Refinishers who paint cars, furniture and machine covers need a hand-held, gravity-feed HVLP spray gun: a trigger gun with a paint cup on top that atomises with much air at low pressure, so that less paint drifts away. One painter uses it for hours a day, at arm's length and at any angle. Air must flow before the paint and stop after it, or the gun spits. The painter sets paint flow, pattern width and air by hand, without tools, and can turn the flat pattern level or upright. Between coats the gun hangs up.

It handles solvent and water-based paints and is flushed with strong thinners daily. Paint-carrying parts must come out for cleaning with ordinary tools.

The maker is a general metalware firm. It and its suppliers cast, forge, weld, press sheet, turn, mill, grind, form wire, mould plastics and rubber, plate and paint, and they buy catalogue parts.

| Item | Target or limit |
|---|---|
| Yearly volume | 8,000 |
| Paint opening, as the paint makers ask | 1.4 mm |
| Cup, filled to its rim | at least 550 ml, marked to 500 ml |
| Air supply | 2 bar in use; line pressure up to 7 bar |
| Air at the outlet | at most 0.7 bar, using at most 300 l/min |
| Pattern at 200 mm distance | from round to at least 220 mm wide |
| Finger force at full pull, 2 bar | at most 30 N |
| Rough pull on the trigger | 100 N without damage |
| Air hose | nut with G1/4 thread and 60 degree cone; the gun has the male end |
| Mass without cup and lid | at most 480 g |
| Height x length x width, with cup | at most 370 x 200 x 125 mm |

## Design

## What the numbers ask for

At 0.7 bar the air needs wide outlets. I plan for about 17 mm² of jets, which should pass roughly 265 l/min; that is an estimate to be tested. The trigger must work two valves in a fixed order with one pull. Thinner rules out rubber wherever paint goes.

The rough pull sets the strength of the linkage. With fingers 80 mm below the pivot and the needle's collar 29.6 mm below it, 100 N becomes 100 x 80 / 29.6 = 270 N on the needle's stop.

Positions below are measured from the shoulder of the head, on the needle's axis, with x to the rear.

## Where the cup, the valves and the air go

| Choice | Option | Result |
|---|---|---|
| Cup | Upright over the paint entry at x = 13 | A 112 mm lid reaches x = -43, 9 mm ahead of the horns, into the spray and the painter's view |
| | **Leaning back 23.5 degrees** | The lid starts at x = 29, and the paint's weight moves toward the hand |
| Air valve | On the needle's own line | With paint set to nothing, it opens only by the 0.8 mm of idle travel: about 10 mm² |
| | **Own line, 50 mm below the pivot** | The same pull opens it 1.4 mm: about 16 mm², close to the jets' area |
| Body | Die casting | Pores may join the paint and air passages, which run side by side |
| | Milled from solid | Hook, grip and slanted boss turn most of the block into chips |
| | **Forging** | Dense metal; 8,000 a year carries the dies |
| Seals in the paint | Rubber rings | Swell in thinner |
| | **PTFE, or metal on metal** | Stiffer, so each needs a screw, a stop or a spring to load it |

## Air first, paint second

The trigger is a channel of 1.5 mm steel on a 5 mm pin. At rest it leans on the air valve's stem. Its web then has 0.8 mm to go before it meets the needle's collar, so air opens first and closes last.

The needle's tail stops on the floor of the fluid knob, after 3.5 mm as set. Screwing the knob in by 3.5 turns of 1 mm brings the lift to nothing. The needle spring loads the knob's thread and holds the setting.

Both springs are soft and well preloaded. At full pull the needle spring gives 13.5 mm x 1.4 N/mm = 19 N and the valve spring 21 mm x 0.75 N/mm = 16 N. At the finger that makes (19 x 29.6 + 16 x 50) / 80 = 17 N, or 22 N for a finger at the top of the finger piece, 61.5 mm below the pivot. Friction comes on top.

Under the rough pull the trigger, taken as a lever, is weakest just above the web, where only two flanks about 11 mm deep remain. The pin's 170 N acts 20 mm away: 170 x 20 / 62 mm³ = 55 MPa, far below the steel's 355 MPa. How the web itself bends under the collar is left to the test.

## Splitting the air at the head

Air climbs the grip past a throttling cone, enters the air valve and leaves by a 4.5 mm drilling (15.9 mm²) to the waist of the needle bushing. A second one leads to the fan valve's chamber. There the air parts:

- **Centre air**, always open, goes through a 4 mm drilling and six 2.2 mm holes in the nozzle. It leaves round the nozzle's 2.5 mm tip in a 4 mm hole (7.7 mm²) and by two 1 mm face holes (1.6 mm²).
- **Horn air** passes the fan valve and feeds four 1.6 mm jets (8.0 mm²), which flatten the spray. Three turns of the fan knob close it, and the pattern is round.

A baffle on the nozzle keeps the two apart. Its 20 x 1.5 mm O-ring is squeezed by 0.3 mm (20 %) on the head's floor. The nozzle itself stops on a bored 120 degree cone, metal to metal, which parts paint from air. So flat a cone spreads the nozzle's nose little when it is tightened.

Slackening the retaining ring lets the cap turn, for a level or an upright fan.

## Keeping thinner away from rubber

Paint meets a PTFE packing behind its chamber, PTFE gaskets under the cup and under the paint inlet's flange, and a 60 degree metal seat at the needle's point. The three FKM rings (baffle, fan stem, flow stem) see only air.

The cup is 89 mm across and widens to 103.6 mm at its rim, which carries the thread for a 112 mm lid. The lid's 10 degree lip wedges into the cup's mouth, and a 1 mm gap over the rim lets the thread take up moulding scatter.

## How each piece is made at 8,000 a year

| Pieces | Material | Process and what it asks |
|---|---|---|
| Body | aluminium 6061-T6 | Drop-forge, machine, jig-drill, anodise; parting in the middle plane, crowned sides, a straight way in for each drill |
| Air cap | aluminium 6061-T6 | Hot-forge, turn, jig-drill; drafted horns |
| Retaining ring, knobs, needle bushing, fan gland, flow valve body, flow rod, both inlets | aluminium 6061-T6 | Turn; mill flutes or a slot, or broach a socket; anodise all but the rod |
| Nozzle | brass C360 | Turn, mill the hexagon, drill |
| Gland nut, valve housing, packing screw, fan valve body | brass C360 | Turn, mill flats or slots where needed, nickel-plate; thread reliefs |
| Needle, collar | stainless 303 | Turn, grind |
| Valve stem, cup connector | stainless 303 | Turn from bar |
| Pivot pin | stainless 304 | Cold-head |
| Springs, lock ring | stainless 304 wire | Coil or bend |
| Trigger | steel S355 | Blank, press, powder-coat; one thickness |
| Packing, stem seal, gaskets | PTFE | Turn from rod |
| Baffle | HDPE | Turn |
| Poppet; slip ring | HDPE; acetal | Mould |
| Cup, lid | PA6 | Mould; the cup over its steel connector |
| Vent plug, vent cap | LDPE | Mould |

Bought: three O-rings, two DIN 6799 clips and a push-in paint strainer.

## Building it from the inside out

1. Screw the air inlet into the body with sealant and the paint inlet on its gasket, without any; then the flow and fan valves as finished cartridges.
2. Drop in the valve spring and screw the air valve in over it.
3. Fit the packing from the rear and the gland nut through the open window behind the head, then the needle bushing.
4. Screw in the nozzle with its baffle and ring; fit cap and retaining ring.
5. Hang the trigger on its pin and clip it.
6. Push the needle in from the rear, through the trigger's slot. Its collar is wider than the slot, so it must stay behind the web. Add spring and fluid knob.
7. Fit strainer, cup, lid and vent; test for leaks and pattern.

## Check against the brief

| Target | Verdict |
|---|---|
| 8,000 a year | Met: the processes suit it; not costed |
| Opening 1.4 mm | Met |
| Cup 550 ml, marked to 500 | Met: about 640 ml to the rim, marks from 50 to 500 ml |
| 7 bar line pressure | To be tested |
| At most 0.7 bar and 300 l/min | To be tested; estimated at about 0.6 bar and 245 l/min. With the fan valve shut only about 9 mm² of outlets stay open and the pressure rises; how far the flow knob must then throttle is to be worked out |
| Round to 220 mm | Round with the fan valve shut; width to be tested |
| Finger force 30 N | Not shown with friction: the springs take 17 N at mid-finger and 22 N at the top, air on the stem up to 1 N. That leaves 7 N for friction, to be measured |
| 100 N pull | To be tested; 55 MPa by sum in the trigger's flanks with the needle on its stop |
| G1/4 hose, 60 degree cone | Met |
| Mass 480 g | Not shown: about 470 g is an estimate and spares only 10 g, so the pieces' volumes and densities must be summed before release and the gun weighed. The needle bushing, about 3 cm³, is anodised aluminium for this: in brass it would weigh 3 x (8.5 - 2.7) = 17 g more, and the gun about 487 g. The bushing's wear under the fluid knob's thread and the needle's collar is to be tested |
| 370 x 200 x 125 mm | Met: about 330 x 175 x 112 mm |
| Air before and after paint | Met as drawn: 1.4 mm of stem travel; the tolerances on the 0.8 mm of idle travel are still to be added up |
| Hanging, settings without tools, fan level or upright | Settings and fan met by three knobs and turning cap. The hook is drawn, but the middle of 500 ml of paint lies about 70 mm above it: the balance with a full cup is to be worked out, and the hook moved if the gun tips over |
| Hours a day, at any angle | Open: the lid's vent traps paint that enters it, but how far a part-filled cup may tip before it feeds air needs a trial |
| Solvent and water-based paints | Paint meets PTFE, PA6, stainless steel, brass and anodised aluminium. All suit solvent-based paints, but ammonia or amines in some water-based ones can corrode or crack the brass nozzle: a soak test must show whether it has to be stainless steel. The LDPE vent can swell in strong thinner; its fit after flushing is to be tested |
| Cleaning | Met: needle, nozzle, strainer and cup come out, and a 6 mm hexagon key takes out the paint inlet. With sealant it could only be flushed in place, so it seals on a PTFE gasket let into its flange, which squeezes the gasket by 0.2 mm and then lands metal to metal on the body; whether it stays tight when the cup is unscrewed is to be tested |

Weak spots I accept:

- **Fluid knob.** It has no outer stop. Backed out by 3.4 turns, it lets the needle lift 6.9 mm, more than the paint needs.
- **Soaking.** The FKM rings forbid soaking the whole gun, and the baffle's ring must come off before the nozzle is soaked.
- **Nozzle.** It is tightened dry to 8 N m, and 11 N m is the limit.

design.py (build123d, millimetres) builds the pieces and their assembly, and ends with product, the parts list, where each made piece names the folder of its shop programs. Its other words: bodies: what moves as one, the first standing still; joins: how the copies of a body hold; joints: a tree, each at 0 in the pose drawn; after: joints that move first; holds_by: the pair that keeps a setting, or hand, or load; stops: copies that meet at the end of a range; followers: pushed along until they touch; springs: their two ends; order: each copy with the way it comes from, and how far; show: about six seconds of the product at work; stands: false if it is held, hung or bolted down; yearly: how many are made in a year; spec: the ratings, loads, sizes and flows of such a product; lead: screwed in along its way. Part 1 of 2:

FILE: design.py
"""Gravity-feed HVLP paint spray gun: 1.4 mm nozzle, 600 ml cup."""
from functools import cache
from math import asin, atan2, cos, degrees, hypot, radians, sin, tan

from build123d import *



def axis(x, z, angle):
    """A bore's frame in the gun's middle plane: its z rises by angle from the needle's axis, its x lies across the gun."""
    return Plane((x, 0, z), (0, 1, 0), (cos(radians(angle)), 0, sin(radians(angle))))


# The gun's origin is on the needle's axis, at the shoulder of the head; it sprays toward -x.
AXIS_HEIGHT = 133
VALVE_TILT, CUP_LEAN, INLET_LEAN = 4, 23.5, 15
CUP_FOOT, BOSS_LENGTH, BOSS_D = 13, 35.5, 19.5
PIVOT_X, PIVOT_Z, PIVOT_D, PIVOT_BOSS, PIVOT_WIDTH = 46.5, 26.5, 5, 15, 19.2
NEEDLE = axis(0, 0, 0)
REAR = axis(89.5, 0, 0)
FAN = axis(83.5, 19.5, VALVE_TILT)
VALVE = axis(61.5, -22, VALVE_TILT)
FLOW = axis(95, -114, -90)
INLET = axis(115.5, -111.5, INLET_LEAN - 90)
BOSS = axis(CUP_FOOT, 0, 90 - CUP_LEAN).offset(BOSS_LENGTH)
PIVOT = Plane((PIVOT_X, 0, PIVOT_Z), (1, 0, 0), (0, 1, 0))

# Turned outlines are (diameter, z[, corner radius]), holes (diameter, from, to, drill point), threads (diameter, pitch, from, to).
POINT, FLAT = 118, 180
CONE = tan(radians(90 - POINT / 2)) / 2  # depth of a drill's point per mm of diameter
SQUEEZE = 0.08  # what a screwed joint takes up in the plastic that seals it
G14, G14_PITCH, G14_CORE = 13.16, 1.337, 11.8  # ISO 228 G1/4: air hose and cup

# Body, forged with its parting line in the middle plane. Its plates are (x, z, radius) on the parting line, then (x, z, radius) on the flat side.
UPPER_WIDTH, LOWER_WIDTH, HOOK_WIDTH, SPUR_WIDTH = 18, 19.5, 10, 15
UPPER = [(16, 7.3, 1, 23, 10, 1), (54.3, 7.3, 5, 56, 9.5, 6.5), (59.9, -13, 1, 62, -12, 1), (94.2, -13, 1, 92, -12, 1),
         (83.4, 27, 1.5, 83, 21, 1.5), (46, 24.4, 3, 46, 18.5, 3), (41, 32, 2, 42, 27, 2), (24, 24, 1, 30, 21, 1)]
LOWER = [(57.8, -7, 1.2, 61, -10, 0.8), (64.5, -31, 2, 66, -27, 1.5), (73.8, -31.3, 4, 78, -27.5, 7), (83.6, -56.5, 16, 91, -56, 20),
         (82.3, -66.5, 8, 90, -68, 12), (72.5, -72.5, 2.5, 82, -75, 3), (84.7, -99.5, 30, 91, -98, 35), (85.8, -114.5, 1.5, 91, -113, 1),
         (107, -114.5, 15, 107, -113, 14), (124.4, -109.6, 1.5, 117.5, -110, 1), (117.3, -81.5, 110, 109.5, -82, 100), (98, -30.2, 13, 92.5, -28, 16),
         (117.9, -20.3, 2, 110, -18.7, 1), (115, -11.2, 1.5, 109, -13.7, 1), (94.3, -11.2, 2.5, 92, -13.7, 2.5), (93.1, -7, 1, 90.5, -10, 0.8)]
HOOK = [(31, 22.5, 1, 33, 22.5, 1), (46.4, 40.3, 35, 47.2, 39.2, 34), (62.7, 48.2, 20, 62.9, 47, 19), (72.3, 47.5, 6, 71.6, 46.3, 5),
        (77, 38.3, 1, 75.6, 39, 0.3), (73.8, 37.6, 1, 74.6, 38.6, 0.3), (71.3, 42.7, 4, 71.8, 43.8, 4), (62, 42.4, 12, 61.5, 43.5, 12),
        (52.2, 33, 8, 51, 33.5, 9), (52.5, 26, 3.5, 51.3, 25, 4), (59, 22.5, 0.5, 56, 22.3, 0.3), (50, 18, 1, 50, 19, 1)]
SPUR = [(57.2, -74.8, 0.7, 68, -73.2, 0.3), (57.2, -76.5, 0.7, 68, -74.2, 0.3), (85, -74, 1, 84, -73, 1), (85, -67.5, 1, 84, -69.5, 1)]
GRIP_GROOVES = [[(94.5, -30.5), (98, -37.5), (104.5, -45)], [(103, -36), (99.5, -44.5), (98.5, -52.5)], [(101, -60), (106.5, -63.5), (113, -66)],
                [(108, -54), (107, -65.5), (107, -76)], [(105, -68.5), (110.5, -77), (119, -85.5)], [(117, -76.5), (114.5, -91.5), (114.5, -104.5)],
                [(111, -89.5), (115.5, -96), (123.5, -103)], [(93, -64.5), (89, -78.5), (80.5, -93)], [(76, -81), (89, -90), (99, -99)],
                [(95, -89), (90, -95.5), (83.5, -103)], [(82.5, -98), (94.5, -104), (104, -110.5)]]
GROOVE_WIDTH, GROOVE_DEPTHS, GROOVE_FLANK = 1.6, (0.7, 0.8, 0.9), 0.55
HEAD = [(0, 18.2, -18.2, 18.2), (6, 17, -16.5, 18), (12, 14.7, -13.8, 18), (18, 12.3, -10.6, 18.5), (24, 10.4, -8.2, 19.5), (31, 9.2, -6.5, 21), (38, 8, -5.5, 22)]  # x, half width, bottom, top
HEAD_REAR, HEAD_CROWN, HEAD_BLEND, WINDOW_TOP, STOCK = 30.5, 45, 2, 11, 1
HEAD_FRONT, HEAD_FLOOR = -11.5, -3
HEAD_THREAD = (36, 1.5, HEAD_FRONT, -2.5)
SPIGOT = [(34, HEAD_FRONT), (36, HEAD_FRONT + 1), (36, -2.5), (33.6, -2.5), (33.6, 0)]
HEAD_BORE = [(31, HEAD_FRONT), (31, HEAD_FLOOR)]
NOZZLE_SEAT, PACKING_SEAT, FAN_SEAT, FLOW_SEAT, HOUSING_FLOOR, SPRING_FLOOR, BUSHING_FLOOR = 7.8, 21, -22, -72, 16, 45.5, -29
HEAD_SEAT_D, HEAD_SEAT_ANGLE = 9, 120  # a bored cone, which parts paint from air and is too flat to swage the nozzle's nose


def on_head_seat(d):
    """Where the cone that head and nozzle share has this diameter."""
    return d, NOZZLE_SEAT + (HEAD_SEAT_D - d) / 2 / tan(radians(HEAD_SEAT_ANGLE / 2))


HEAD_SEAT = [on_head_seat(HEAD_SEAT_D), on_head_seat(6)]
FAN_PORT, FLOW_PORT = 4, 7
BORES = {  # frame, holes, thread; those of bushing, fan and valve end after six turns or so, short of the air passages
    "nozzle": (NEEDLE, [(9, HEAD_FLOOR, NOZZLE_SEAT - 0.1, POINT), (6, NOZZLE_SEAT, 17, POINT), (3.3, 17, PACKING_SEAT + 1, POINT)], (10, 1, HEAD_FLOOR, NOZZLE_SEAT - 1.7)),
    "gland": (NEEDLE, [(5.25, HEAD_REAR, PACKING_SEAT, POINT)], (6, 0.75, HEAD_REAR, 22.4)),
    "bushing": (REAR, [(16.5, 5, 0, FLAT), (13, 0, BUSHING_FLOOR, FLAT), (7.5, BUSHING_FLOOR, -36, POINT)], (14, 1, 0, -6.8)),
    "fan": (FAN, [(14.5, 5, 0, FLAT), (10, 0, FAN_SEAT, POINT), (FAN_PORT, FAN_SEAT, -38, POINT)], (11, 1, 0, -6.8)),
    "valve": (VALVE, [(12.5, -4, 2, FLAT), (11, 2, HOUSING_FLOOR, FLAT), (9.5, HOUSING_FLOOR, SPRING_FLOOR, FLAT)], (12, 1, 2, 7.5)),
    "flow": (FLOW, [(16, 2, 0, FLAT), (10, 0, FLOW_SEAT, POINT), (FLOW_PORT, FLOW_SEAT, -91.5, POINT)], (11, 1, 0, -14)),
    "inlet": (INLET, [(17, 3, 0, FLAT), (11, 0, -32, POINT)], (12, 1, 0, -15)),
    "paint": (BOSS, [(21, 3, 0, FLAT), (11, 0, -15, POINT)], (12, 1, 0, -13.4)),
}
PASSAGES = [  # diameter, from, to: each is drilled through the mouth of a bore
    (7.5, (117, 0, -111), (97.5, 0, -74)),  # inlet to the flow valve
    (4.5, (86.5, 0, 0), (70.2, 0, -17.5)),  # air valve to the bushing's waist
    (4.5, (80.5, 0, 19.3), (63.6, 0, 5)),  # waist to the fan chamber
    (4.5, (-8, -5.5, 5.1), (12, -5.5, 8.7)),  # centre air, left of the paint: a stepped hole
    (4, (12, -5.5, 8.7), (67, -5.5, 18.6)),
    (4, (-4, 8.5, 10.2), (49, 1.8, 17)),  # horn air, right of the paint
    (4, BOSS.offset(-15).origin, BOSS.offset(1 - BOSS_LENGTH).origin),  # paint: drilled in the same jig as the air beside it
]

# Atomising head. Nozzle, baffle, the cap's drillings, slip ring and lock ring lie inside it
TIP, ORIFICE, ORIFICE_END, SEAT_ANGLE = -27, 1.4, -25, 60


def on_seat(d):
    """Where the cone that needle and nozzle share has this diameter."""
    return d, ORIFICE_END + (d - ORIFICE) / 2 / tan(radians(SEAT_ANGLE / 2))


SEAT_CONE, NEEDLE_SEAT = [(17.5, -17), (20.3, -13.5)], [on_seat(0), on_seat(6)]
FLANGE_BACK, NOZZLE_BACK, CAP_STEP, CAP_FLANGE, CAP_BACK = -10, -7.5, -19.3, -16.5, SEAT_CONE[1][1]
REAR_CONE = [on_head_seat(8.7), on_head_seat(6.6)]  # the nose is as thick as the head's thread lets pass
NOZZLE_END, BAFFLE_BORE, BAFFLE_GRIP = REAR_CONE[1][1], 18.5, 0.08
NOZZLE_THREAD = (10, 1, -5, NOZZLE_SEAT - 2.5)  # tightened dry on the rear cone, to 8 N m and 11 at most
NOZZLE_FRONT = [(2.5, TIP), (2.5, -24.8), (9, -21.5), (11.5, -20.2), (11.5, -17), *SEAT_CONE, (20.3, FLANGE_BACK)]
NOZZLE_REAR = [(BAFFLE_BORE + BAFFLE_GRIP, FLANGE_BACK), (BAFFLE_BORE + BAFFLE_GRIP, NOZZLE_BACK - 0.7), (BAFFLE_BORE - 0.6, NOZZLE_BACK), (10, NOZZLE_BACK),
               (10, NOZZLE_THREAD[3] - 0.8), (REAR_CONE[0][0], NOZZLE_THREAD[3]), *REAR_CONE]
NOZZLE_HOLES = [(6.2, NOZZLE_END, NEEDLE_SEAT[1][1], POINT), (ORIFICE, TIP, ORIFICE_END + 1, POINT)]
NOZZLE_HEX, AIR_HOLES, AIR_HOLE_D, AIR_HOLE_R = 10, 6, 2.2, 7.2
# The baffle is pressed on the nozzle and stands clear of the head's floor. The O-ring, snug in its recess, seals on the land
# between the ports of centre air and horn air, and holds the baffle against the nozzle's flange
BAFFLE_O_RING, BAFFLE_SQUEEZE, BAFFLE_BACK = (20, 1.5), 0.3, HEAD_FLOOR - 0.3
RECESS_D, RECESS_FLOOR = BAFFLE_O_RING[0] + 2 * BAFFLE_O_RING[1] - 0.05, HEAD_FLOOR - BAFFLE_O_RING[1] + BAFFLE_SQUEEZE
BAFFLE = [(24.5, FLANGE_BACK), (24.5, BAFFLE_BACK)]
BAFFLE_INSIDE = [(BAFFLE_BORE, FLANGE_BACK), (BAFFLE_BORE, NOZZLE_BACK), (19.6, RECESS_FLOOR), (RECESS_D, RECESS_FLOOR), (RECESS_D, BAFFLE_BACK)]
CAP_FACE = [(6, TIP), (25, -21), (25.2, CAP_STEP)]
CAP_RIM = [(30, CAP_STEP), (30, CAP_FLANGE), (34, CAP_FLANGE), (34, CAP_BACK)]
CAP_HOLES = [(17.5, CAP_BACK, -21, POINT), (4, -24, TIP - 0.5, POINT)]  # with the jets, 17 mm2: about 245 l/min and 0.6 bar at the cap from 2 bar
HORN = [(9.5, -21), (22, -34.4), (27, -34.4), (29, -32), (29.9, CAP_STEP), (9.5, CAP_STEP)]
HORN_WIDTH, HORN_DRAFT, HORN_FEED_R, JET_ANGLE = 5.8, 2, 12.3, 25
CAP_DRILLINGS = [(d, (side * r0, 0, z0), (side * r1, 0, z1)) for side in (1, -1) for d, r0, z0, r1, z1 in [
    (3, HORN_FEED_R, CAP_BACK, HORN_FEED_R, -31), (1, 4, TIP, 4, -22.5),  # horn feed, face hole
    *[(1.6, r, z, r + run * cos(radians(JET_ANGLE)), z + run * sin(radians(JET_ANGLE))) for r, z, run in [(9.2, -31.7, 3), (7.7, -28.5, 4.6)]]]]
RING_LIP, RING_BACK = -17.5, -0.5
RING_RIBS = [(41, -16.8), (42.4, -3.6)]
RING = [(32, -19.5), (36, -19.2), *RING_RIBS, (38.5, -2), (38.5, RING_BACK)]
RING_BORE = [(30.3, -19.5), (30.3, RING_LIP), (34.4, RING_LIP), (34.4, RING_BACK)]
RING_GROOVE, RING_THREAD = (36.4, CAP_BACK, -11), (36, 1.5, -11, RING_BACK)
RING_FLUTES = (24, 8, 0.7, *RING_RIBS)  # count, cutter, depth, from, to
SLIP_RING = [(30.2, RING_LIP), (34.1, RING_LIP), (34.1, CAP_FLANGE), (30.2, CAP_FLANGE)]
LOCK_WIRE, LOCK_R, LOCK_ARC, LOCK_Z = 1.5, 17.45, 330, -12.6

# Trigger: runs of sections (z, front x, its lean, half width, corner radius), and its outline from the side
SHEET, WEB, WEB_TOP, FORK = 1.5, 36.8, 6.3, 11.5
TRIGGER_PLAY = 0.6  # ahead of the web at rest, so that the trigger never holds the air valve off its seat
FULL_PULL = 15.2  # degrees: with the fluid knob backed out, its flanks meet the body
FORK_SECTION, FINGER_SECTION = (FORK, 3.8), (9, 6.5)
FORK_END, FINGER_TOP = (-25, WEB, 0, *FORK_SECTION), (-35, 41.6, 0, *FINGER_SECTION)
TRIGGER = [[(36, WEB, 0, *FORK_SECTION), FORK_END],
           [FORK_END, (-27.5, 37.6, 28, 11.1, 4.3), (-30, 39.2, 34, 10.2, 5.1), (-32.5, 40.8, 28, 9.3, 5.9), FINGER_TOP],
           [FINGER_TOP, *[(*row, *FINGER_SECTION) for row in [(-43, 42, 3), (-51, 42.6, 6), (-59, 43, 11), (-67, 39, 38), (-75, 31.5, 46)]]]]
TRIGGER_SIDE = [(30, WEB_TOP, 0), (39, WEB_TOP, 0.6), (40.2, 33, 6), (52.5, 33, 5.5), (52.5, 24, 4), (50.3, 21, 4), (50, -25, 60),
                (51.8, -62, 16), (40.5, -72.8, 6), (30, -71.2, 0)]
NEEDLE_SLOT = (4, -0.3, 1.9)  # width, z of the lower and the upper round end's centre: its top clears the needle at full pull
PIN_GROOVE, TRIGGER_HOLE = (4, FORK + 0.45, FORK + 1.2), PIVOT_D + 0.1  # DIN 6799 groove on the far side
PIN = [(8.4, -FORK - 1.1), (9, -FORK - 0.8), (9, -FORK), (PIVOT_D - 0.07, -FORK), (PIVOT_D - 0.07, FORK + 2.2), (4.4, FORK + 2.5)]

# Needle and fluid knob. Packing, spring, gasket and the bushing's nose and waist lie inside
LOST_MOTION, LIFT, NEEDLE_D, TAIL_D, PRESS = 0.8, 3.5, 3, 3.5, 0.02
COLLAR_FRONT, COLLAR_BACK, COLLAR_GRIP, COLLAR_BORE, KNOB_FLOOR = WEB + SHEET + LOST_MOTION, 72, 6, 4, 20.5
SHOULDER = COLLAR_FRONT + COLLAR_GRIP  # the collar goes on over the point and is pressed home against the tail's shoulder
NEEDLE_TAIL = REAR.origin.X + KNOB_FLOOR - LIFT
NEEDLE_POINT = [(1, TIP), on_seat(ORIFICE - 0.04), on_seat(2.1), (NEEDLE_D - 0.04, -22)]  # it meters the paint, and clears the orifice up to the nozzle's face
NEEDLE_ROD = [*NEEDLE_POINT, (NEEDLE_D - 0.04, COLLAR_FRONT + 1),
              (NEEDLE_D + PRESS, COLLAR_FRONT + 2), (NEEDLE_D + PRESS, SHOULDER + PRESS * CONE), (TAIL_D, SHOULDER + (TAIL_D - NEEDLE_D) * CONE),
              (TAIL_D, NEEDLE_TAIL - 0.3), (TAIL_D - 0.6, NEEDLE_TAIL)]
COLLAR = [(6.2, COLLAR_FRONT), (6.93, COLLAR_FRONT + 0.5), (6.93, COLLAR_BACK - 0.3), (6.3, COLLAR_BACK)]
COLLAR_HOLES = [(COLLAR_BORE, COLLAR_BACK, SHOULDER + (COLLAR_BORE - NEEDLE_D) * CONE, POINT), (NEEDLE_D, COLLAR_FRONT, SHOULDER + 1, POINT)]
NEEDLE_SPRING = dict(wire=0.8, outer=5.8, active_coils=20, free_length=48, fitted_length=REAR.origin.X + KNOB_FLOOR - COLLAR_BACK)
PACKING_BACK = 24
PACKING = [(3.6, PACKING_SEAT - 1.65 * CONE), (5.2, PACKING_SEAT - 0.05 * CONE), (5.2, PACKING_BACK)]
GLAND = [(5, PACKING_BACK), (5, 24.5), (6, 25), (6, 31.6), (5, 31.6), (5, 32.8), (7, 32.8), (8, 33.1), (8, 35.3), (7, 35.6), (5, 35.6), (5, WEB - TRIGGER_PLAY)]
GLAND_THREAD, GLAND_HEX, GLAND_BORE = (6, 0.75, 24.5, 31.6), 7, 3.3
BUSHING_GASKET = (12.8, 9, 1)  # outside, bore, free thickness
BUSHING_SEAL, BUSHING_HEAD = BUSHING_FLOOR + BUSHING_GASKET[2] - SQUEEZE, 0.3  # the head stands clear, so that the nose bears on the gasket; its flange is the pilot
BUSHING = [(9, BUSHING_FLOOR + 0.3), (9, BUSHING_SEAL), (12.94, BUSHING_SEAL), (12.94, BUSHING_SEAL + 1.2), (9.5, BUSHING_SEAL + 1.2), (9.5, -5.8), (12.8, -5.8),
           (14, -5.2), (14, -1.5), (12.6, -1.5), (12.6, BUSHING_HEAD), (15.4, BUSHING_HEAD), (16, BUSHING_HEAD + 0.3), (16, 13, 1), (12, 13)]
BUSHING_THREAD, BUSHING_TAP, BUSHING_SLOT = (14, 1, -5.8, -1.5), (9, 1, 9, -4.2), (2, 1.2)  # the driver's slot, wide and deep
BUSHING_HOLES = [(10, 13, 9, FLAT), (8, 9, -5.8, POINT), (7, -5.8, BUSHING_FLOOR - 0.5, POINT)]
FLUID_KNOB = [(7.8, 1), (9, 1.6), (9, 22), (13.6, 22), (15, 22.7), (15, 31.6), (13.4, 32.4)]
FLUID_THREAD, FLUID_HOLE, FLUID_FLUTES = (9, 1, 1, 14), (6, 1, KNOB_FLOOR, FLAT), (16, 2.5, 0.5, *FLUID_KNOB[4:6])

# Air valve, a cartridge that is screwed in by its hexagon. Seal, packing screw, gasket
HOUSING_FRONT, HOUSING_END, HOUSING_HEX, HOUSING_SEAT = -4.5, HOUSING_FLOOR + 1, 10, 7
STEM_D, STEM_END, SEAL_FLOOR, POPPET_BACK = 2.5, HOUSING_END + 4.5, 2.5, HOUSING_END + 2
STEM_TIP = (WEB + SHEET + STEM_D / 2 - VALVE.origin.X) / cos(radians(VALVE_TILT)) - STEM_D / 2
STEM = [(0, STEM_TIP), (STEM_D, STEM_TIP, 1.2), (STEM_D, STEM_END - 0.3), (2, STEM_END)]
HOUSING_GASKET = (10.8, 9.4, 1)  # shut in between nose and bore; it passes the thread and the air passage without touching them
HOUSING_SEAL = HOUSING_FLOOR - HOUSING_GASKET[2] + SQUEEZE
HOUSING = [(10, HOUSING_FRONT), (11.4, HOUSING_FRONT + 0.4), (11.4, 0), (10.6, 0), (10.6, 1.5), (12, 1.5), (12, 5.9), (10.8, 6.5), (8.5, 6.5), (8.5, 13.5),
           (10.85, 13.5), (10.85, HOUSING_SEAL), (9.4, HOUSING_SEAL), (9.4, HOUSING_END - 0.3), (8.8, HOUSING_END)]
HOUSING_THREAD, HOUSING_TAP, CROSS_HOLE = (12, 1, 1.5, 6.5), (6, 0.75, HOUSING_FRONT, SEAL_FLOOR - 1.2), (4, (0, 5, 11.4), (0, -5, 11.4))
HOUSING_HOLES = [(5.25, HOUSING_FRONT, SEAL_FLOOR, FLAT), (4, SEAL_FLOOR, SEAL_FLOOR + 2, FLAT), (2.6, SEAL_FLOOR, 10, POINT), (6, HOUSING_END, 9.3, FLAT)]
# The packing screw clamps the seal's flange; its lip grips the stem, and the air presses it on.
STEM_SEAL = [(5.2, SEAL_FLOOR - 1), (5.2, SEAL_FLOOR), (3.5, SEAL_FLOOR), (3.5, SEAL_FLOOR + 1.5)]
STEM_SEAL_HOLES = [(2.7, SEAL_FLOOR - 1, SEAL_FLOOR - 0.2, POINT), (STEM_D - 0.04, SEAL_FLOOR - 1, SEAL_FLOOR + 2, POINT)]
SCREW_END = STEM_SEAL[0][1] + SQUEEZE / 2
PACKING_SCREW = [(5.2, HOUSING_FRONT), (6, HOUSING_FRONT + 0.4), (6, -0.5), (5.1, 0), (5.1, SCREW_END)]
SCREW_THREAD, SCREW_SLOT, SCREW_BORE = (6, 0.75, HOUSING_FRONT, 0), (1, 1), 2.6

POPPET = [(HOUSING_SEAT - 2.4, HOUSING_END - 1.2), (HOUSING_SEAT + 0.5, HOUSING_END + 0.25), (7.4, POPPET_BACK), (5.8, POPPET_BACK), (5.6, STEM_END + 2)]
VALVE_SPRING = dict(wire=0.75, outer=7.5, active_coils=12, free_length=34.5, fitted_length=SPRING_FLOOR - POPPET_BACK)

# Fan and flow valves. Both stems have a 60 degree cone and stand so many turns off their seats
FINE, FAN_TURNS, FLOW_TURNS, SPARE_TURNS = 0.75, 3, 5, 1

GLAND_WIDTH = 1.7  # for the stems' 1 mm O-rings, which only dry air reaches; each enters its plain bore by a lead-in
FAN_NOSE, FAN_SEAL, FAN_BACK, FLOW_NOSE, FLOW_SEAL = -11, -2, 8, -12.5, 1.7
FAN_CLIP, ROD_BACK = FAN_NOSE - SPARE_TURNS * FINE, FLOW_NOSE - SPARE_TURNS * FINE
FAN_THREAD_END = FAN_SEAL - SPARE_TURNS * FINE  # backed out, the fan stem's thread stops short of its O-ring
FAN_NUT_END = FAN_THREAD_END - (FAN_TURNS + 2) * FINE  # seated, it has one pitch for its run-out and one to spare


def valve_cone(seat, port, turns, *diameters):
    """The cone of a stem that stands off the edge where the port leaves a 10 mm bore."""
    return [(d, seat - (10 - port) * CONE + turns * FINE + (d - port) / 2 / tan(radians(30))) for d in diameters]


FAN_BODY = [(7.8, FAN_NOSE), (7.8, -5.7), (9.8, -5.7), (11, -5.1), (11, -1.5), (9.6, -1.5), (9.6, 0), (14, 0), (14, FAN_BACK - 0.3), (13.4, FAN_BACK)]
FAN_BODY_THREAD, FAN_TAPS = (11, 1, -5.7, -1.5), [(6, FINE, FAN_NOSE, FAN_NUT_END), (9, FINE, FAN_BACK, 2.1)]
FAN_HOLES, FAN_FLATS = [(6.1, FAN_SEAL, FAN_NUT_END, POINT), (5.25, FAN_NOSE, -2, POINT)], (12, 1)  # across the spanner's flats, and where they end
FAN_BORE = [(7.5, FAN_SEAL), (7.5, -0.1), (8.25, 0.9), (8.25, FAN_BACK)]
FAN_GLAND = [(7.4, FAN_SEAL + GLAND_WIDTH), (7.4, 3), (8, 3), (9, 3.5), (9, 6.8), (8, 6.8), (8, FAN_BACK), (12.4, FAN_BACK), (12.4, 11), (11.4, 11.3)]
FAN_GLAND_THREAD, FAN_HEX, SHANK_BORE = (9, FINE, 3, 6.8), 11, 6.1
FAN_KNOB = [*valve_cone(FAN_SEAT, FAN_PORT, FAN_TURNS, 1.5, 4.8), (4.8, FAN_CLIP - 0.65), (3.2, FAN_CLIP - 0.65), (3.2, FAN_CLIP), (4.8, FAN_CLIP),  # DIN 6799 groove
            (4.8, FAN_NOSE), (6, FAN_NOSE + 0.6), (6, 13.8), (13.8, 13.8), (15, 14.4), (15, 21.2), (13.8, 21.8)]
FAN_THREAD, FAN_FLUTES = (6, FINE, FAN_NOSE, FAN_THREAD_END), (14, 2.5, 0.6, *FAN_KNOB[-3:-1])
FLOW_BODY = [(9.8, FLOW_NOSE), (11, FLOW_NOSE + 0.6), (11, -1.5), (9.6, -1.5), (9.6, 0), (15, 0), (15, 4.4), (13, 5)]
FLOW_BODY_THREAD, FLOW_TAP, FLOW_HEX = (11, 1, FLOW_NOSE, -1.5), (6, FINE, FLOW_NOSE, -4.2), 13
FLOW_HOLES, FLOW_MOUTH = [(SHANK_BORE, 5, -4.2, POINT), (5.25, FLOW_NOSE, -2, POINT)], 6.7
FLOW_KNOB = [(3.5, ROD_BACK - 7.5), (4 + PRESS, ROD_BACK - 6.8), (4 + PRESS, ROD_BACK), (5, ROD_BACK), (6, ROD_BACK + 0.5), (6, FLOW_SEAL), (4.5, FLOW_SEAL),
             (4.5, FLOW_SEAL + GLAND_WIDTH), (6, FLOW_SEAL + GLAND_WIDTH), (6, 10), (11.7, 10), (12.5, 10.4), (12.5, 14.8), (11.7, 15.2)]
FLOW_THREAD, FLOW_FLUTES = (6, FINE, ROD_BACK, FLOW_SEAL - 1), (14, 2, 0.45, *FLOW_KNOB[-3:-1])
FLOW_ROD, ROD_HOLE = [*valve_cone(FLOW_SEAT, FLOW_PORT, FLOW_TURNS, 3, 8), (8, ROD_BACK - 0.3), (7.4, ROD_BACK)], (4, ROD_BACK, ROD_BACK - 9.5, POINT)

# Air inlet and paint inlet: their M12 x 1 ends are screwed into the body, the paint inlet by a 6 mm hexagon key
AIR_INLET = [(10.8, -13.5), (12, -12.9), (12, -1.5), (10.6, -1.5), (10.6, 0), (15.6, 0), (15.6, 4.5), (13.7, 4.5), (13.7, 8), (11.2, 8), (11.2, 10.5),
             (G14, 10.5), (G14, 19.4), (11.4, 20.3)]
INLET_THREADS, INLET_HEX, INLET_BORE, HOSE_SEAT = [(12, 1, -13.5, -1.5), (G14, G14_PITCH, 10.5, 20.3)], 14, 8, 10.4
INLET_COLLAR, INLET_TOP, FILTER_SEAT = 3.5, 14, 8.5
# The paint inlet's flange holds its gasket in a groove, squeezes it by INLET_SQUEEZE and then lands on the body
INLET_GASKET, INLET_SQUEEZE = (15, 12.6, 1.5), 0.2
INLET_GROOVE = INLET_GASKET[2] - INLET_SQUEEZE
PAINT_INLET = [(10.6, -12), (12, -11.3), (12, -1.5), (10.6, -1.5), (10.6, 0), (11.8, 0), (11.8, INLET_GROOVE),
               (INLET_GASKET[0], INLET_GROOVE), (INLET_GASKET[0], 0), (17.5, 0), (17.5, INLET_COLLAR - 0.3),
               (16.9, INLET_COLLAR), (11.2, INLET_COLLAR), (11.2, 5.5), (G14, 5.5), (G14, 10.3), (11.2, 11.3), (11.2, INLET_TOP)]
PAINT_THREADS = [(12, 1, -12, -1.5), (G14, G14_PITCH, 5.5, 11.3)]
PAINT_HOLES, PAINT_SOCKET = [(8, INLET_TOP, FILTER_SEAT, FLAT), (7.2, -12, -1, POINT)], 6.05

# Cup. Gasket, filter and the connector's shank lie in its neck
# The gasket is sprung into an undercut of the connector, which squeezes it by CUP_SQUEEZE and then lands on the inlet's collar.
GASKET, CUP_SQUEEZE, NECK, CONNECTOR_TOP = (12, 8, 1.5), 0.2, 9, 18
GASKET_FLOOR = INLET_TOP + GASKET[2] - CUP_SQUEEZE
FILTER = [(7.8, FILTER_SEAT), (7.8, 11.8), (8.06, 12.4), (8.06, 13), (7.8, 13.3), (7.8, INLET_TOP), (6.6, INLET_TOP), (6.6, 35)]  # it grips by one thin bead
CONNECTOR = [(19, INLET_COLLAR), (21.6, INLET_COLLAR + 0.8), (21.6, NECK), (18, NECK), (18, 11.5), (16.6, 11.5), (16.6, 13.5), (18, 13.5), (18, CONNECTOR_TOP)]
CONNECTOR_HEX, CONNECTOR_TAP = 19, (G14, G14_PITCH, INLET_COLLAR, 12.9)
CONNECTOR_HOLES = [(G14_CORE, INLET_COLLAR, GASKET_FLOOR, FLAT), (GASKET[1], INLET_TOP, CONNECTOR_TOP + 0.5, POINT)]
UNDERCUT = (GASKET[0] + 0.2, GASKET_FLOOR - 1.7, GASKET_FLOOR)
CUP_RIM, LID_DEPTH, LID_CROWN, VENT_D, VENT_COLLAR = 143, 18.5, 24.5, 17.5, 7
# The lid's lip wedges into the cup's conical mouth. The rim stays clear of the lid, so that the thread takes up what the mouldings stray
MOUTH_D, MOUTH_TAPER, RIM_GAP, LIP_LENGTH, LIP_GRIP = 101, 10, 1, 4, 0.08


def mouth(depth):
    return MOUTH_D - 2 * depth * tan(radians(MOUTH_TAPER))


CUP_OUTSIDE = [(24, 0), (24.6, 13.5, 22), (86.2, 42.5, 48), (89.2, 128, 2), (103.6, 132, 2), (103.6, CUP_RIM)]
CUP_INSIDE = [(16.4, CONNECTOR_TOP - NECK), (16.6, 9.6), (24.5, 16.2, 15), (82.6, 43.3, 46), (85.6, 129.3, 3), (99.2, 133.2, 1), (mouth(4.5), CUP_RIM - 4.5), (MOUTH_D, CUP_RIM)]
TICKS, TICK_SIZE, TICK_SPANS, TICK_BEARING = [39.6, 50.8, *[60.5 + 9 * k for k in range(8)]], (0.9, 0.35), (12, 19), 52  # 50 to 500 ml, set by this cup's volume
# The lid's thread is shallow, to be stripped off its core
LID_PITCH, LID_TURNS, CUP_THREAD, LID_THREAD = 4, 1.5, (51.8, 52.8, 135.5), (53.2, 52.2, 8.7)  # root radius, crest radius, first z
LID_OUTSIDE = [(112, 0), (111.2, 20.5, 1.2), (98, 20.7), (21, LID_CROWN)]
LID_INSIDE = [(106.7, 0), (106, LID_DEPTH, 0.6), (mouth(-RIM_GAP) + LIP_GRIP, LID_DEPTH), (mouth(LIP_LENGTH - RIM_GAP) + LIP_GRIP, LID_DEPTH - LIP_LENGTH),
              (98.4, LID_DEPTH - LIP_LENGTH), (98.2, 18.8, 0.6), (20.8, 22.7, 0.6),
              (20.4, LID_CROWN - VENT_COLLAR), (VENT_D, LID_CROWN - VENT_COLLAR), (VENT_D + 0.5, LID_CROWN)]
LID_FLUTES = (24, 56, 0.8, (112, 0), (111.2, 20.5))
# Drip-stop: the plug is a push fit in the lid's collar, the cap in the plug. Air comes down the cap's tube and leaves by a hole
# off the centre of the plug's floor; paint that enters there is trapped round the tube, and drains back
VENT_FOOT, VENT_RING, VENT_TOP, VENT_BORE, VENT_HOLE, VENT_HOLE_R = -10.5, 1, 5.3, 18, 1.5, 5.5
VENT = [(VENT_D - 0.5, VENT_FOOT), (VENT_D + 0.2, VENT_FOOT + 2), (VENT_D + 0.35, VENT_RING), (24.5, VENT_RING + 0.1), (24.5, 2.1), (22, 2.6), (21.8, 4.5), (20, VENT_TOP)]
VENT_INSIDE = [(15.2, VENT_FOOT + 1.2, 0.5), (15.7, VENT_FOOT + 2.5), (15.9, 2), (VENT_BORE - 0.1, 2.2), (VENT_BORE, VENT_TOP)]
VENT_CAP = [(VENT_BORE - 0.3, 2.7), (VENT_BORE + 0.1, 3.3), (VENT_BORE + 0.2, VENT_TOP), (20, VENT_TOP), (20, 6.8), (25, 8.4), (25, 9.2), (22, 9.9), (12, 10.1), (6, 10.8)]
VENT_CAP_INSIDE = [(16.2, 2.6), (16, 6.8), (13.5, 8.5, 1), (4.4, 8.8), (4, -5), (2.2, -5), (VENT_HOLE, 10.8)]
# The cap's strap ends in a ring under the plug's flange, which keeps the cap when it is opened.
STRAP, STRAP_WIDTH, STRAP_BEARING = [(13, VENT_RING / 2), (16.5, 6.5), (9.5, 9.6)], 3, 8
STRAP_RING = [(VENT_BORE + 0.1, 0), (21, 0.1), (21, VENT_RING - 0.1), (VENT_BORE, VENT_RING)]


def rounded(corners):
    """A face from corners (x, y[, radius])."""
    with BuildLine() as edge:
        FilletPolyline(*[(c[0], c[1]) for c in corners], radius=[c[2] if len(c) > 2 else 0 for c in corners], close=True)
    return Face(edge.wire())


def turned(outline, at=Plane.XY, mode=Mode.ADD, ring=False):
    """Revolves an outline about z: closed on the axis, or on itself as a ring."""
    corners = [(d / 2, *rest) for d, *rest in outline]
    if not ring:
        corners += [(0, c[1]) for c in (outline[-1], outline[0]) if c[0]]
    revolve(at * (Plane.XZ * rounded(corners)), Axis(at.origin, at.z_dir), mode=mode)


def drilled(*holes, at=Plane.XY):
    for d, start, end, point in holes:
        tip = [(0, end + d * CONE * (1 if end > start else -1))] if point == POINT else []
        turned([(d, start), (d, end), *tip], at, Mode.SUBTRACT)


def tapped(*threads, at=Plane.XY):
    drilled(*[(d, start, end, FLAT) for d, _, start, end in threads], at=at)


def cross_drilled(*holes):
    for d, start, end in holes:
        run = Vector(end) - Vector(start)
        drilled((d, 0, run.length, POINT), at=Plane(start, z_dir=run))


def bored(d, outline):
    drilled((d, outline[0][1], outline[-1][1], FLAT))


def hexagon(across_flats, start=-50, end=50, mode=Mode.INTERSECT):
    with BuildSketch(Plane.XY.offset(start)) as section:
        RegularPolygon(across_flats / 2, 6, major_radius=False)
    return extrude(section.sketch, end - start, mode=mode)


def flats(across, count, z, side, turn=0):
    """Spanner flats from the shoulder at z to the end on that side."""
    with Locations((0, 0, z + 3.5 * side)), PolarLocations(across / 2 + 1, count, turn):
        Box(2, 8, 7, mode=Mode.SUBTRACT)


def countersunk(d, z, angle):
    turned([(d, z), (0, z - d / 2 / tan(radians(angle / 2)))], mode=Mode.SUBTRACT)


def slotted(width, depth, z):
    with Locations((0, 0, z)):
        Box(width, 20, 2 * depth, mode=Mode.SUBTRACT)


def fluted(count, cutter, depth, start, end, first=0):
    a, b = (Vector((d + cutter) / 2 - depth, 0, z) for d, z in (start, end))
    flute = Solid.make_cylinder(cutter / 2, (b - a).length + 3, Plane(a - (b - a).normalized() * 1.5, z_dir=b - a))
    with PolarLocations(0, count, first):
        add(flute, mode=Mode.SUBTRACT)


def plate(rows, width):
    """A forged plate, crowned from its parting line to its flat sides, which gives it its draft."""
    sections, last = [], radians(75)
    for k in range(-5, 6):
        f = (1 - cos(last * k / 5)) / (1 - cos(last))
        face = rounded([[a + (b - a) * f for a, b in zip(row[:3], row[3:])] for row in rows])
        sections.append(Plane.XZ.offset(width / 2 * sin(last * k / 5) / sin(last)) * face.outer_wire())
    return Solid.make_loft(sections)


def grip_groove(grip, points, depth):
    """A V groove along an arc on the grip's far side. It follows the crown and opens toward the die."""
    arc, half, sections = Edge.make_three_point_arc(*[(x, 0, z) for x, z in points]), GROOVE_WIDTH / 2, []
    for k in range(13):
        spot, along = arc @ (k / 12), arc % (k / 12)
        y = max([p.Y for p, _ in grip.find_intersection_points(Axis(spot, (0, 1, 0)))], default=0) - depth
        corners = [(0, y), (half, y + GROOVE_FLANK), (half + 0.3, 12), (-half - 0.3, 12), (-half, y + GROOVE_FLANK)]
        sections.append(Wire.make_polygon([spot + Vector(along.Z * u, v, -along.X * u) + along * (v - y) * (k - 6) / 60 for u, v in corners]))
    return Solid.make_loft(sections)


@cache
def make_body_forging():
    with BuildPart() as head:
        for x, half, bottom, top in HEAD:
            with BuildSketch(NEEDLE.offset(x)), Locations((0, (top + bottom) / 2)):
                Ellipse(half, (top - bottom) / 2)
        loft()
        turned([(BOSS_D, 6 - BOSS_LENGTH), (BOSS_D, STOCK), (0, 2 * STOCK)], BOSS)
        fillet(head.edges(Select.NEW), HEAD_BLEND)
        with BuildSketch(Plane.XY.offset(WINDOW_TOP)):
            with Locations((HEAD_REAR, 0)):
                Rectangle(20, 30)
            with Locations((HEAD_REAR - HEAD_CROWN, 0)):
                Circle(HEAD_CROWN, mode=Mode.SUBTRACT)
        extrude(amount=-30, mode=Mode.SUBTRACT)
    grip = plate(LOWER, LOWER_WIDTH)
    with BuildPart() as forging:
        add(grip)
        for k, points in enumerate(GRIP_GROOVES):
            groove = grip_groove(grip, points, GROOVE_DEPTHS[k % 3])
            add([groove, groove.mirror(Plane.XZ)], mode=Mode.SUBTRACT)
        for rows, width in ((SPUR, SPUR_WIDTH), (UPPER, UPPER_WIDTH), (HOOK, HOOK_WIDTH)):
            add(plate(rows, width))
        add(head.part)
        stub = HEAD_THREAD[0] + 2 * STOCK
        turned([(0, HEAD_FRONT - 2.5 * STOCK), (stub, HEAD_FRONT - STOCK), (stub, -STOCK), (stub - 2.8 * STOCK, STOCK)], NEEDLE)
        turned([(PIVOT_BOSS - 2, -PIVOT_WIDTH / 2), (PIVOT_BOSS - 1, 1 - PIVOT_WIDTH / 2), (PIVOT_BOSS, 0), (PIVOT_BOSS - 1, PIVOT_WIDTH / 2 - 1), (PIVOT_BOSS - 2, PIVOT_WIDTH / 2)], PIVOT)
    return forging.part


def make_body():
    with BuildPart() as body:
        add(make_body_forging())
        turned([(0, HEAD_FRONT - 5), (0, HEAD_FRONT), *SPIGOT, (45, 0), (45, HEAD_FRONT - 5)], NEEDLE, Mode.SUBTRACT, ring=True)
        turned(HEAD_BORE, NEEDLE, Mode.SUBTRACT)
        for frame, holes, thread in BORES.values():
            drilled(*holes, at=frame)
            tapped(thread, at=frame)
        turned([(HEAD_SEAT[0][0], NOZZLE_SEAT - 1), *HEAD_SEAT], NEEDLE, Mode.SUBTRACT)
        cross_drilled(*PASSAGES)
        drilled((PIVOT_D, -PIVOT_WIDTH, PIVOT_WIDTH, FLAT), at=PIVOT)
    return body.part


def make_air_cap_forging():
    """Face and horns as forged."""
    with BuildPart() as cap:
        turned(HORN, ring=True)
        with BuildSketch(Plane.YZ.shift_origin((0, 0, CAP_STEP))):
            Trapezoid(HORN_WIDTH, 16, 90 - HORN_DRAFT, rotation=180, align=(Align.CENTER, Align.MIN))
        extrude(amount=20, both=True, mode=Mode.INTERSECT)
        turned(CAP_FACE)
    return cap.part


def make_air_cap():
    with BuildPart() as cap:
        add(make_air_cap_forging())
        turned(CAP_RIM)
        drilled(*CAP_HOLES)
        turned(SEAT_CONE, mode=Mode.SUBTRACT)
        cross_drilled(*CAP_DRILLINGS)
    return cap.part


def make_retaining_ring():
    with BuildPart() as ring:
        turned(RING)
        turned(RING_BORE, mode=Mode.SUBTRACT)
        drilled((*RING_GROOVE, FLAT))
        tapped(RING_THREAD)
        fluted(*RING_FLUTES)
    return ring.part


def make_slip_ring():
    with BuildPart() as ring:
        turned(SLIP_RING, ring=True)
    return ring.part


def make_lock_ring():
    with BuildPart() as ring:
        with BuildSketch(Plane.XZ), Locations((LOCK_R, 0)):
            Circle(LOCK_WIRE / 2)
        revolve(revolution_arc=LOCK_ARC)
    return ring.part


def make_nozzle():
    with BuildPart() as nozzle:
        turned([*NOZZLE_FRONT, *NOZZLE_REAR])
        drilled(*NOZZLE_HOLES)
        turned(NEEDLE_SEAT, mode=Mode.SUBTRACT)
        flats(NOZZLE_HEX, 6, SEAT_CONE[0][1], -1, 30)
        with Locations((0, 0, NOZZLE_BACK)), PolarLocations(AIR_HOLE_R, AIR_HOLES):
            Hole(AIR_HOLE_D / 2, NOZZLE_BACK - SEAT_CONE[0][1])
    return nozzle.part

def make_baffle():
    with BuildPart() as baffle:
        turned(BAFFLE)
        turned(BAFFLE_INSIDE, mode=Mode.SUBTRACT)
    return baffle.part

def make_trigger_form(inset):
    """The channel's outside, or with the sheet's thickness as inset its inside."""
    with BuildPart() as form:
        for run in TRIGGER:
            for z, x, lean, half, r in run:
                front = x + inset / cos(radians(lean))
                with BuildSketch(Plane.XY.offset(z)):
                    add(rounded([(front, inset - half, r - inset), (70, inset - half), (70, half - inset), (front, half - inset, r - inset)]))
            loft()
    return form.part


def make_trigger():
    with BuildPart() as trigger:
        add(make_trigger_form(0))
        add(make_trigger_form(SHEET), mode=Mode.SUBTRACT)
        extrude(Plane.XZ * rounded(TRIGGER_SIDE), 20, both=True, mode=Mode.INTERSECT)
        drilled((TRIGGER_HOLE, -20, 20, FLAT), at=PIVOT)
        width, low, high = NEEDLE_SLOT
        with BuildSketch(Plane.YZ.offset(WEB)), Locations((0, (low + high) / 2)):
            SlotCenterToCenter(high - low, width, rotation=90)
        extrude(amount=SHEET, mode=Mode.SUBTRACT)
    return trigger.part


def make_pivot_pin():
    with BuildPart() as pin:
        turned(PIN)
        d, start, end = PIN_GROOVE
        turned([(d, start), (8, start), (8, end), (d, end)], mode=Mode.SUBTRACT, ring=True)
    return pin.part


def make_needle():
    with BuildPart() as needle:
        turned(NEEDLE_ROD)
    return needle.part


def make_needle_collar():
    with BuildPart() as collar:
        turned(COLLAR)
        drilled(*COLLAR_HOLES)
    return collar.part


def make_spring(wire, outer, fitted_length, **_):
    with BuildPart() as spring:
        with BuildSketch():
            Circle(outer / 2)
            Circle(outer / 2 - wire, mode=Mode.SUBTRACT)
        extrude(amount=fitted_length)
    return spring.part


def make_needle_spring():
    return make_spring(**NEEDLE_SPRING)


def make_valve_spring():
    return make_spring(**VALVE_SPRING)


def make_gasket(outside, bore, thickness):
    with BuildPart() as gasket:
        turned([(bore, 0), (outside, 0), (outside, thickness), (bore, thickness)], ring=True)
    return gasket.part


def make_bushing_gasket():
    return make_gasket(*BUSHING_GASKET)


def make_housing_gasket():
    return make_gasket(*HOUSING_GASKET)


def make_inlet_gasket():
    return make_gasket(*INLET_GASKET)


def make_paint_gasket():
    return make_gasket(*GASKET)


def make_needle_packing():
    with BuildPart() as packing:
        turned(PACKING)
        bored(NEEDLE_D, PACKING)
    return packing.part


def make_gland_nut():
    with BuildPart() as nut:
        turned(GLAND)
        hexagon(GLAND_HEX)
        bored(GLAND_BORE, GLAND)
    return nut.part


def make_needle_bushing():
    with BuildPart() as bushing:
        turned(BUSHING)
        drilled(*BUSHING_HOLES)
        tapped(BUSHING_TAP)
        slotted(*BUSHING_SLOT, BUSHING[-1][1])
    return bushing.part


def make_fluid_knob():
    with BuildPart() as knob:
        turned(FLUID_KNOB)
        drilled(FLUID_HOLE)
        fluted(*FLUID_FLUTES)
    return knob.part


def make_valve_housing():
    with BuildPart() as housing:
        turned(HOUSING)
        drilled(*HOUSING_HOLES)
        tapped(HOUSING_TAP)
        countersunk(HOUSING_SEAT, HOUSING_END, 90)
        cross_drilled(CROSS_HOLE)
        flats(HOUSING_HEX, 6, 0.5, -1, 30)
    return housing.part


def make_stem_seal():
    with BuildPart() as seal:
        turned(STEM_SEAL)
        drilled(*STEM_SEAL_HOLES)
    return seal.part


def make_packing_screw():
    with BuildPart() as screw:
        turned(PACKING_SCREW)
        bored(SCREW_BORE, PACKING_SCREW)
        slotted(*SCREW_SLOT, HOUSING_FRONT)
    return screw.part


def make_valve_stem():
    with BuildPart() as stem:
        turned(STEM)
    return stem.part


def make_poppet():
    with BuildPart() as poppet:
        turned(POPPET)
        drilled((STEM_D - 0.08, POPPET[0][1], STEM_END, FLAT))
    return poppet.part


def make_fan_valve_body():
    with BuildPart() as valve:
        turned(FAN_BODY)
        turned(FAN_BORE, mode=Mode.SUBTRACT)
        drilled(*FAN_HOLES)
        tapped(*FAN_TAPS)
        flats(FAN_FLATS[0], 2, FAN_FLATS[1], 1, 90)
    return valve.part


def make_fan_gland():
    with BuildPart() as gland:
        turned(FAN_GLAND)
        hexagon(FAN_HEX)
        bored(SHANK_BORE, FAN_GLAND)
    return gland.part


def make_fan_knob():
    with BuildPart() as knob:
        turned(FAN_KNOB)
        fluted(*FAN_FLUTES)
    return knob.part


def make_flow_valve_body():
    with BuildPart() as valve:
        turned(FLOW_BODY)
        hexagon(FLOW_HEX)
        drilled(*FLOW_HOLES)
        tapped(FLOW_TAP)
        countersunk(FLOW_MOUTH, FLOW_BODY[-1][1], 60)
    return valve.part


def make_flow_knob():
    with BuildPart() as knob:
        turned(FLOW_KNOB)
        fluted(*FLOW_FLUTES)
    return knob.part


def make_flow_rod():
    with BuildPart() as rod:
        turned(FLOW_ROD)
        drilled(ROD_HOLE)
    return rod.part


def make_air_inlet():
    with BuildPart() as inlet:
        turned(AIR_INLET)
        hexagon(INLET_HEX)
        bored(INLET_BORE, AIR_INLET)
        countersunk(HOSE_SEAT, AIR_INLET[-1][1], 60)  # 60 degree seat of a G1/4 hose nut
    return inlet.part


def make_paint_inlet():
    with BuildPart() as inlet:
        turned(PAINT_INLET)
        drilled(*PAINT_HOLES)
        hexagon(PAINT_SOCKET, PAINT_INLET[0][1], INLET_TOP, Mode.SUBTRACT)
    return inlet.part


def make_paint_filter():
    with BuildPart() as strainer:
        turned(FILTER)
        drilled((6.6, FILTER_SEAT, INLET_TOP - 0.6, FLAT), (5.2, FILTER_SEAT, FILTER[-1][1] - 1, FLAT))
        with Locations((0, 0, 25)), PolarLocations(0, 2, angular_range=180):
            Box(10, 3, 16, mode=Mode.SUBTRACT)
    return strainer.part


def make_cup_connector():
    with BuildPart() as connector:
        turned(CONNECTOR)
        hexagon(CONNECTOR_HEX)
        drilled(*CONNECTOR_HOLES, (*UNDERCUT, FLAT))
        tapped(CONNECTOR_TAP)
    return connector.part


def lid_thread(root, crest, z):
    """One side of the lid's coarse thread: a ridge from the root's radius to the crest's, with 30 degree flanks."""
    root -= 0.3 if crest > root else -0.3
    half = 0.45 + abs(crest - root) * tan(radians(30))
    ridge = Plane.XZ * rounded([(root, z - half), (crest, z - 0.45), (crest, z + 0.45), (root, z + half)])
    turn = Solid.sweep(ridge, Wire([Edge.make_helix(LID_PITCH, LID_PITCH / 2, root, (0, 0, z))]), is_frenet=True)
    for k in range(round(2 * LID_TURNS)):
        add(Pos(0, 0, k * LID_PITCH / 2) * Rot(0, 0, 180 * k) * turn)


def make_cup():
    with BuildPart() as cup:
        turned(CUP_OUTSIDE)
        wall, (width, depth) = cup.part, TICK_SIZE
        for k, z in enumerate(TICKS):
            low, high = (max(p.X for p, _ in wall.find_intersection_points(Axis((0, 0, z + dz), (1, 0, 0)))) for dz in (-width / 2, width / 2))
            notch = rounded([((low + high) / 2 - depth, z), (high + 0.3, z + width), (low + 0.3, z - width)])
            revolve(Plane.XZ * notch, revolution_arc=TICK_SPANS[k % 2], mode=Mode.SUBTRACT)
        spine = Solid.make_box(CUP_RIM, width, TICKS[-1] - TICKS[0] + 2 * width, Plane((0, -width / 2, TICKS[0] - width)))
        add(spine - Pos(-0.7 * depth, 0, 0) * wall, mode=Mode.SUBTRACT)
        lid_thread(*CUP_THREAD)
        turned(CUP_INSIDE, mode=Mode.SUBTRACT)
        turned([(d, z - NECK) for d, z in CONNECTOR[3:]], mode=Mode.SUBTRACT)
    return cup.part


def make_lid():
    with BuildPart() as lid:
        turned(LID_OUTSIDE)
        turned(LID_INSIDE, mode=Mode.SUBTRACT)
        fluted(*LID_FLUTES, first=180 / LID_FLUTES[0])
        lid_thread(*LID_THREAD)
    return lid.part


def make_vent_plug():
    with BuildPart() as plug:
        turned(VENT)
        turned(VENT_INSIDE, mode=Mode.SUBTRACT)
        with Locations((VENT_HOLE_R, 0, 0)):
            Hole(VENT_HOLE / 2, -VENT_FOOT)
    return plug.part


def make_vent_cap():
    with BuildPart() as cap:
        turned([*VENT_CAP_INSIDE, *VENT_CAP[::-1]], ring=True)
        turned(STRAP_RING, ring=True)
        with BuildSketch(Plane.YZ):
            SlotArc(Edge.make_three_point_arc(*STRAP), VENT_RING)
            with Locations(STRAP[0]):
                Rectangle(3.5, VENT_RING - 0.1, align=(Align.MAX, Align.CENTER))
        extrude(amount=STRAP_WIDTH / 2, both=True)
    return cap.part


def make_o_ring(bore, cord):
    with BuildPart() as ring:
        Torus((bore + cord) / 2, cord / 2)
    return ring.part


def make_e_clip(groove, outside, thickness):
    with BuildPart() as clip:
        with BuildSketch():
            Circle(outside / 2)
            Circle(groove / 2, mode=Mode.SUBTRACT)
            Rectangle(outside, 0.8 * groove, align=(Align.MIN, Align.CENTER), mode=Mode.SUBTRACT)
        extrude(amount=thickness)
    return clip.part


GUN = Pos(0, 0, AXIS_HEIGHT)
LID_RIM = NECK + CUP_RIM + RIM_GAP - LID_DEPTH


def on(frame, z=0, turn=0):
    return GUN * frame.location * Location((0, 0, z), (0, 0, turn))


def point(frame, z=0, x=0):
    return [round(v, 3) for v in (on(frame, z) * Pos(x, 0, 0)).position]


def way(frame, sign=1):
    return [round(v, 5) for v in frame.z_dir * sign]


CUP_TURN = 180 - TICK_BEARING
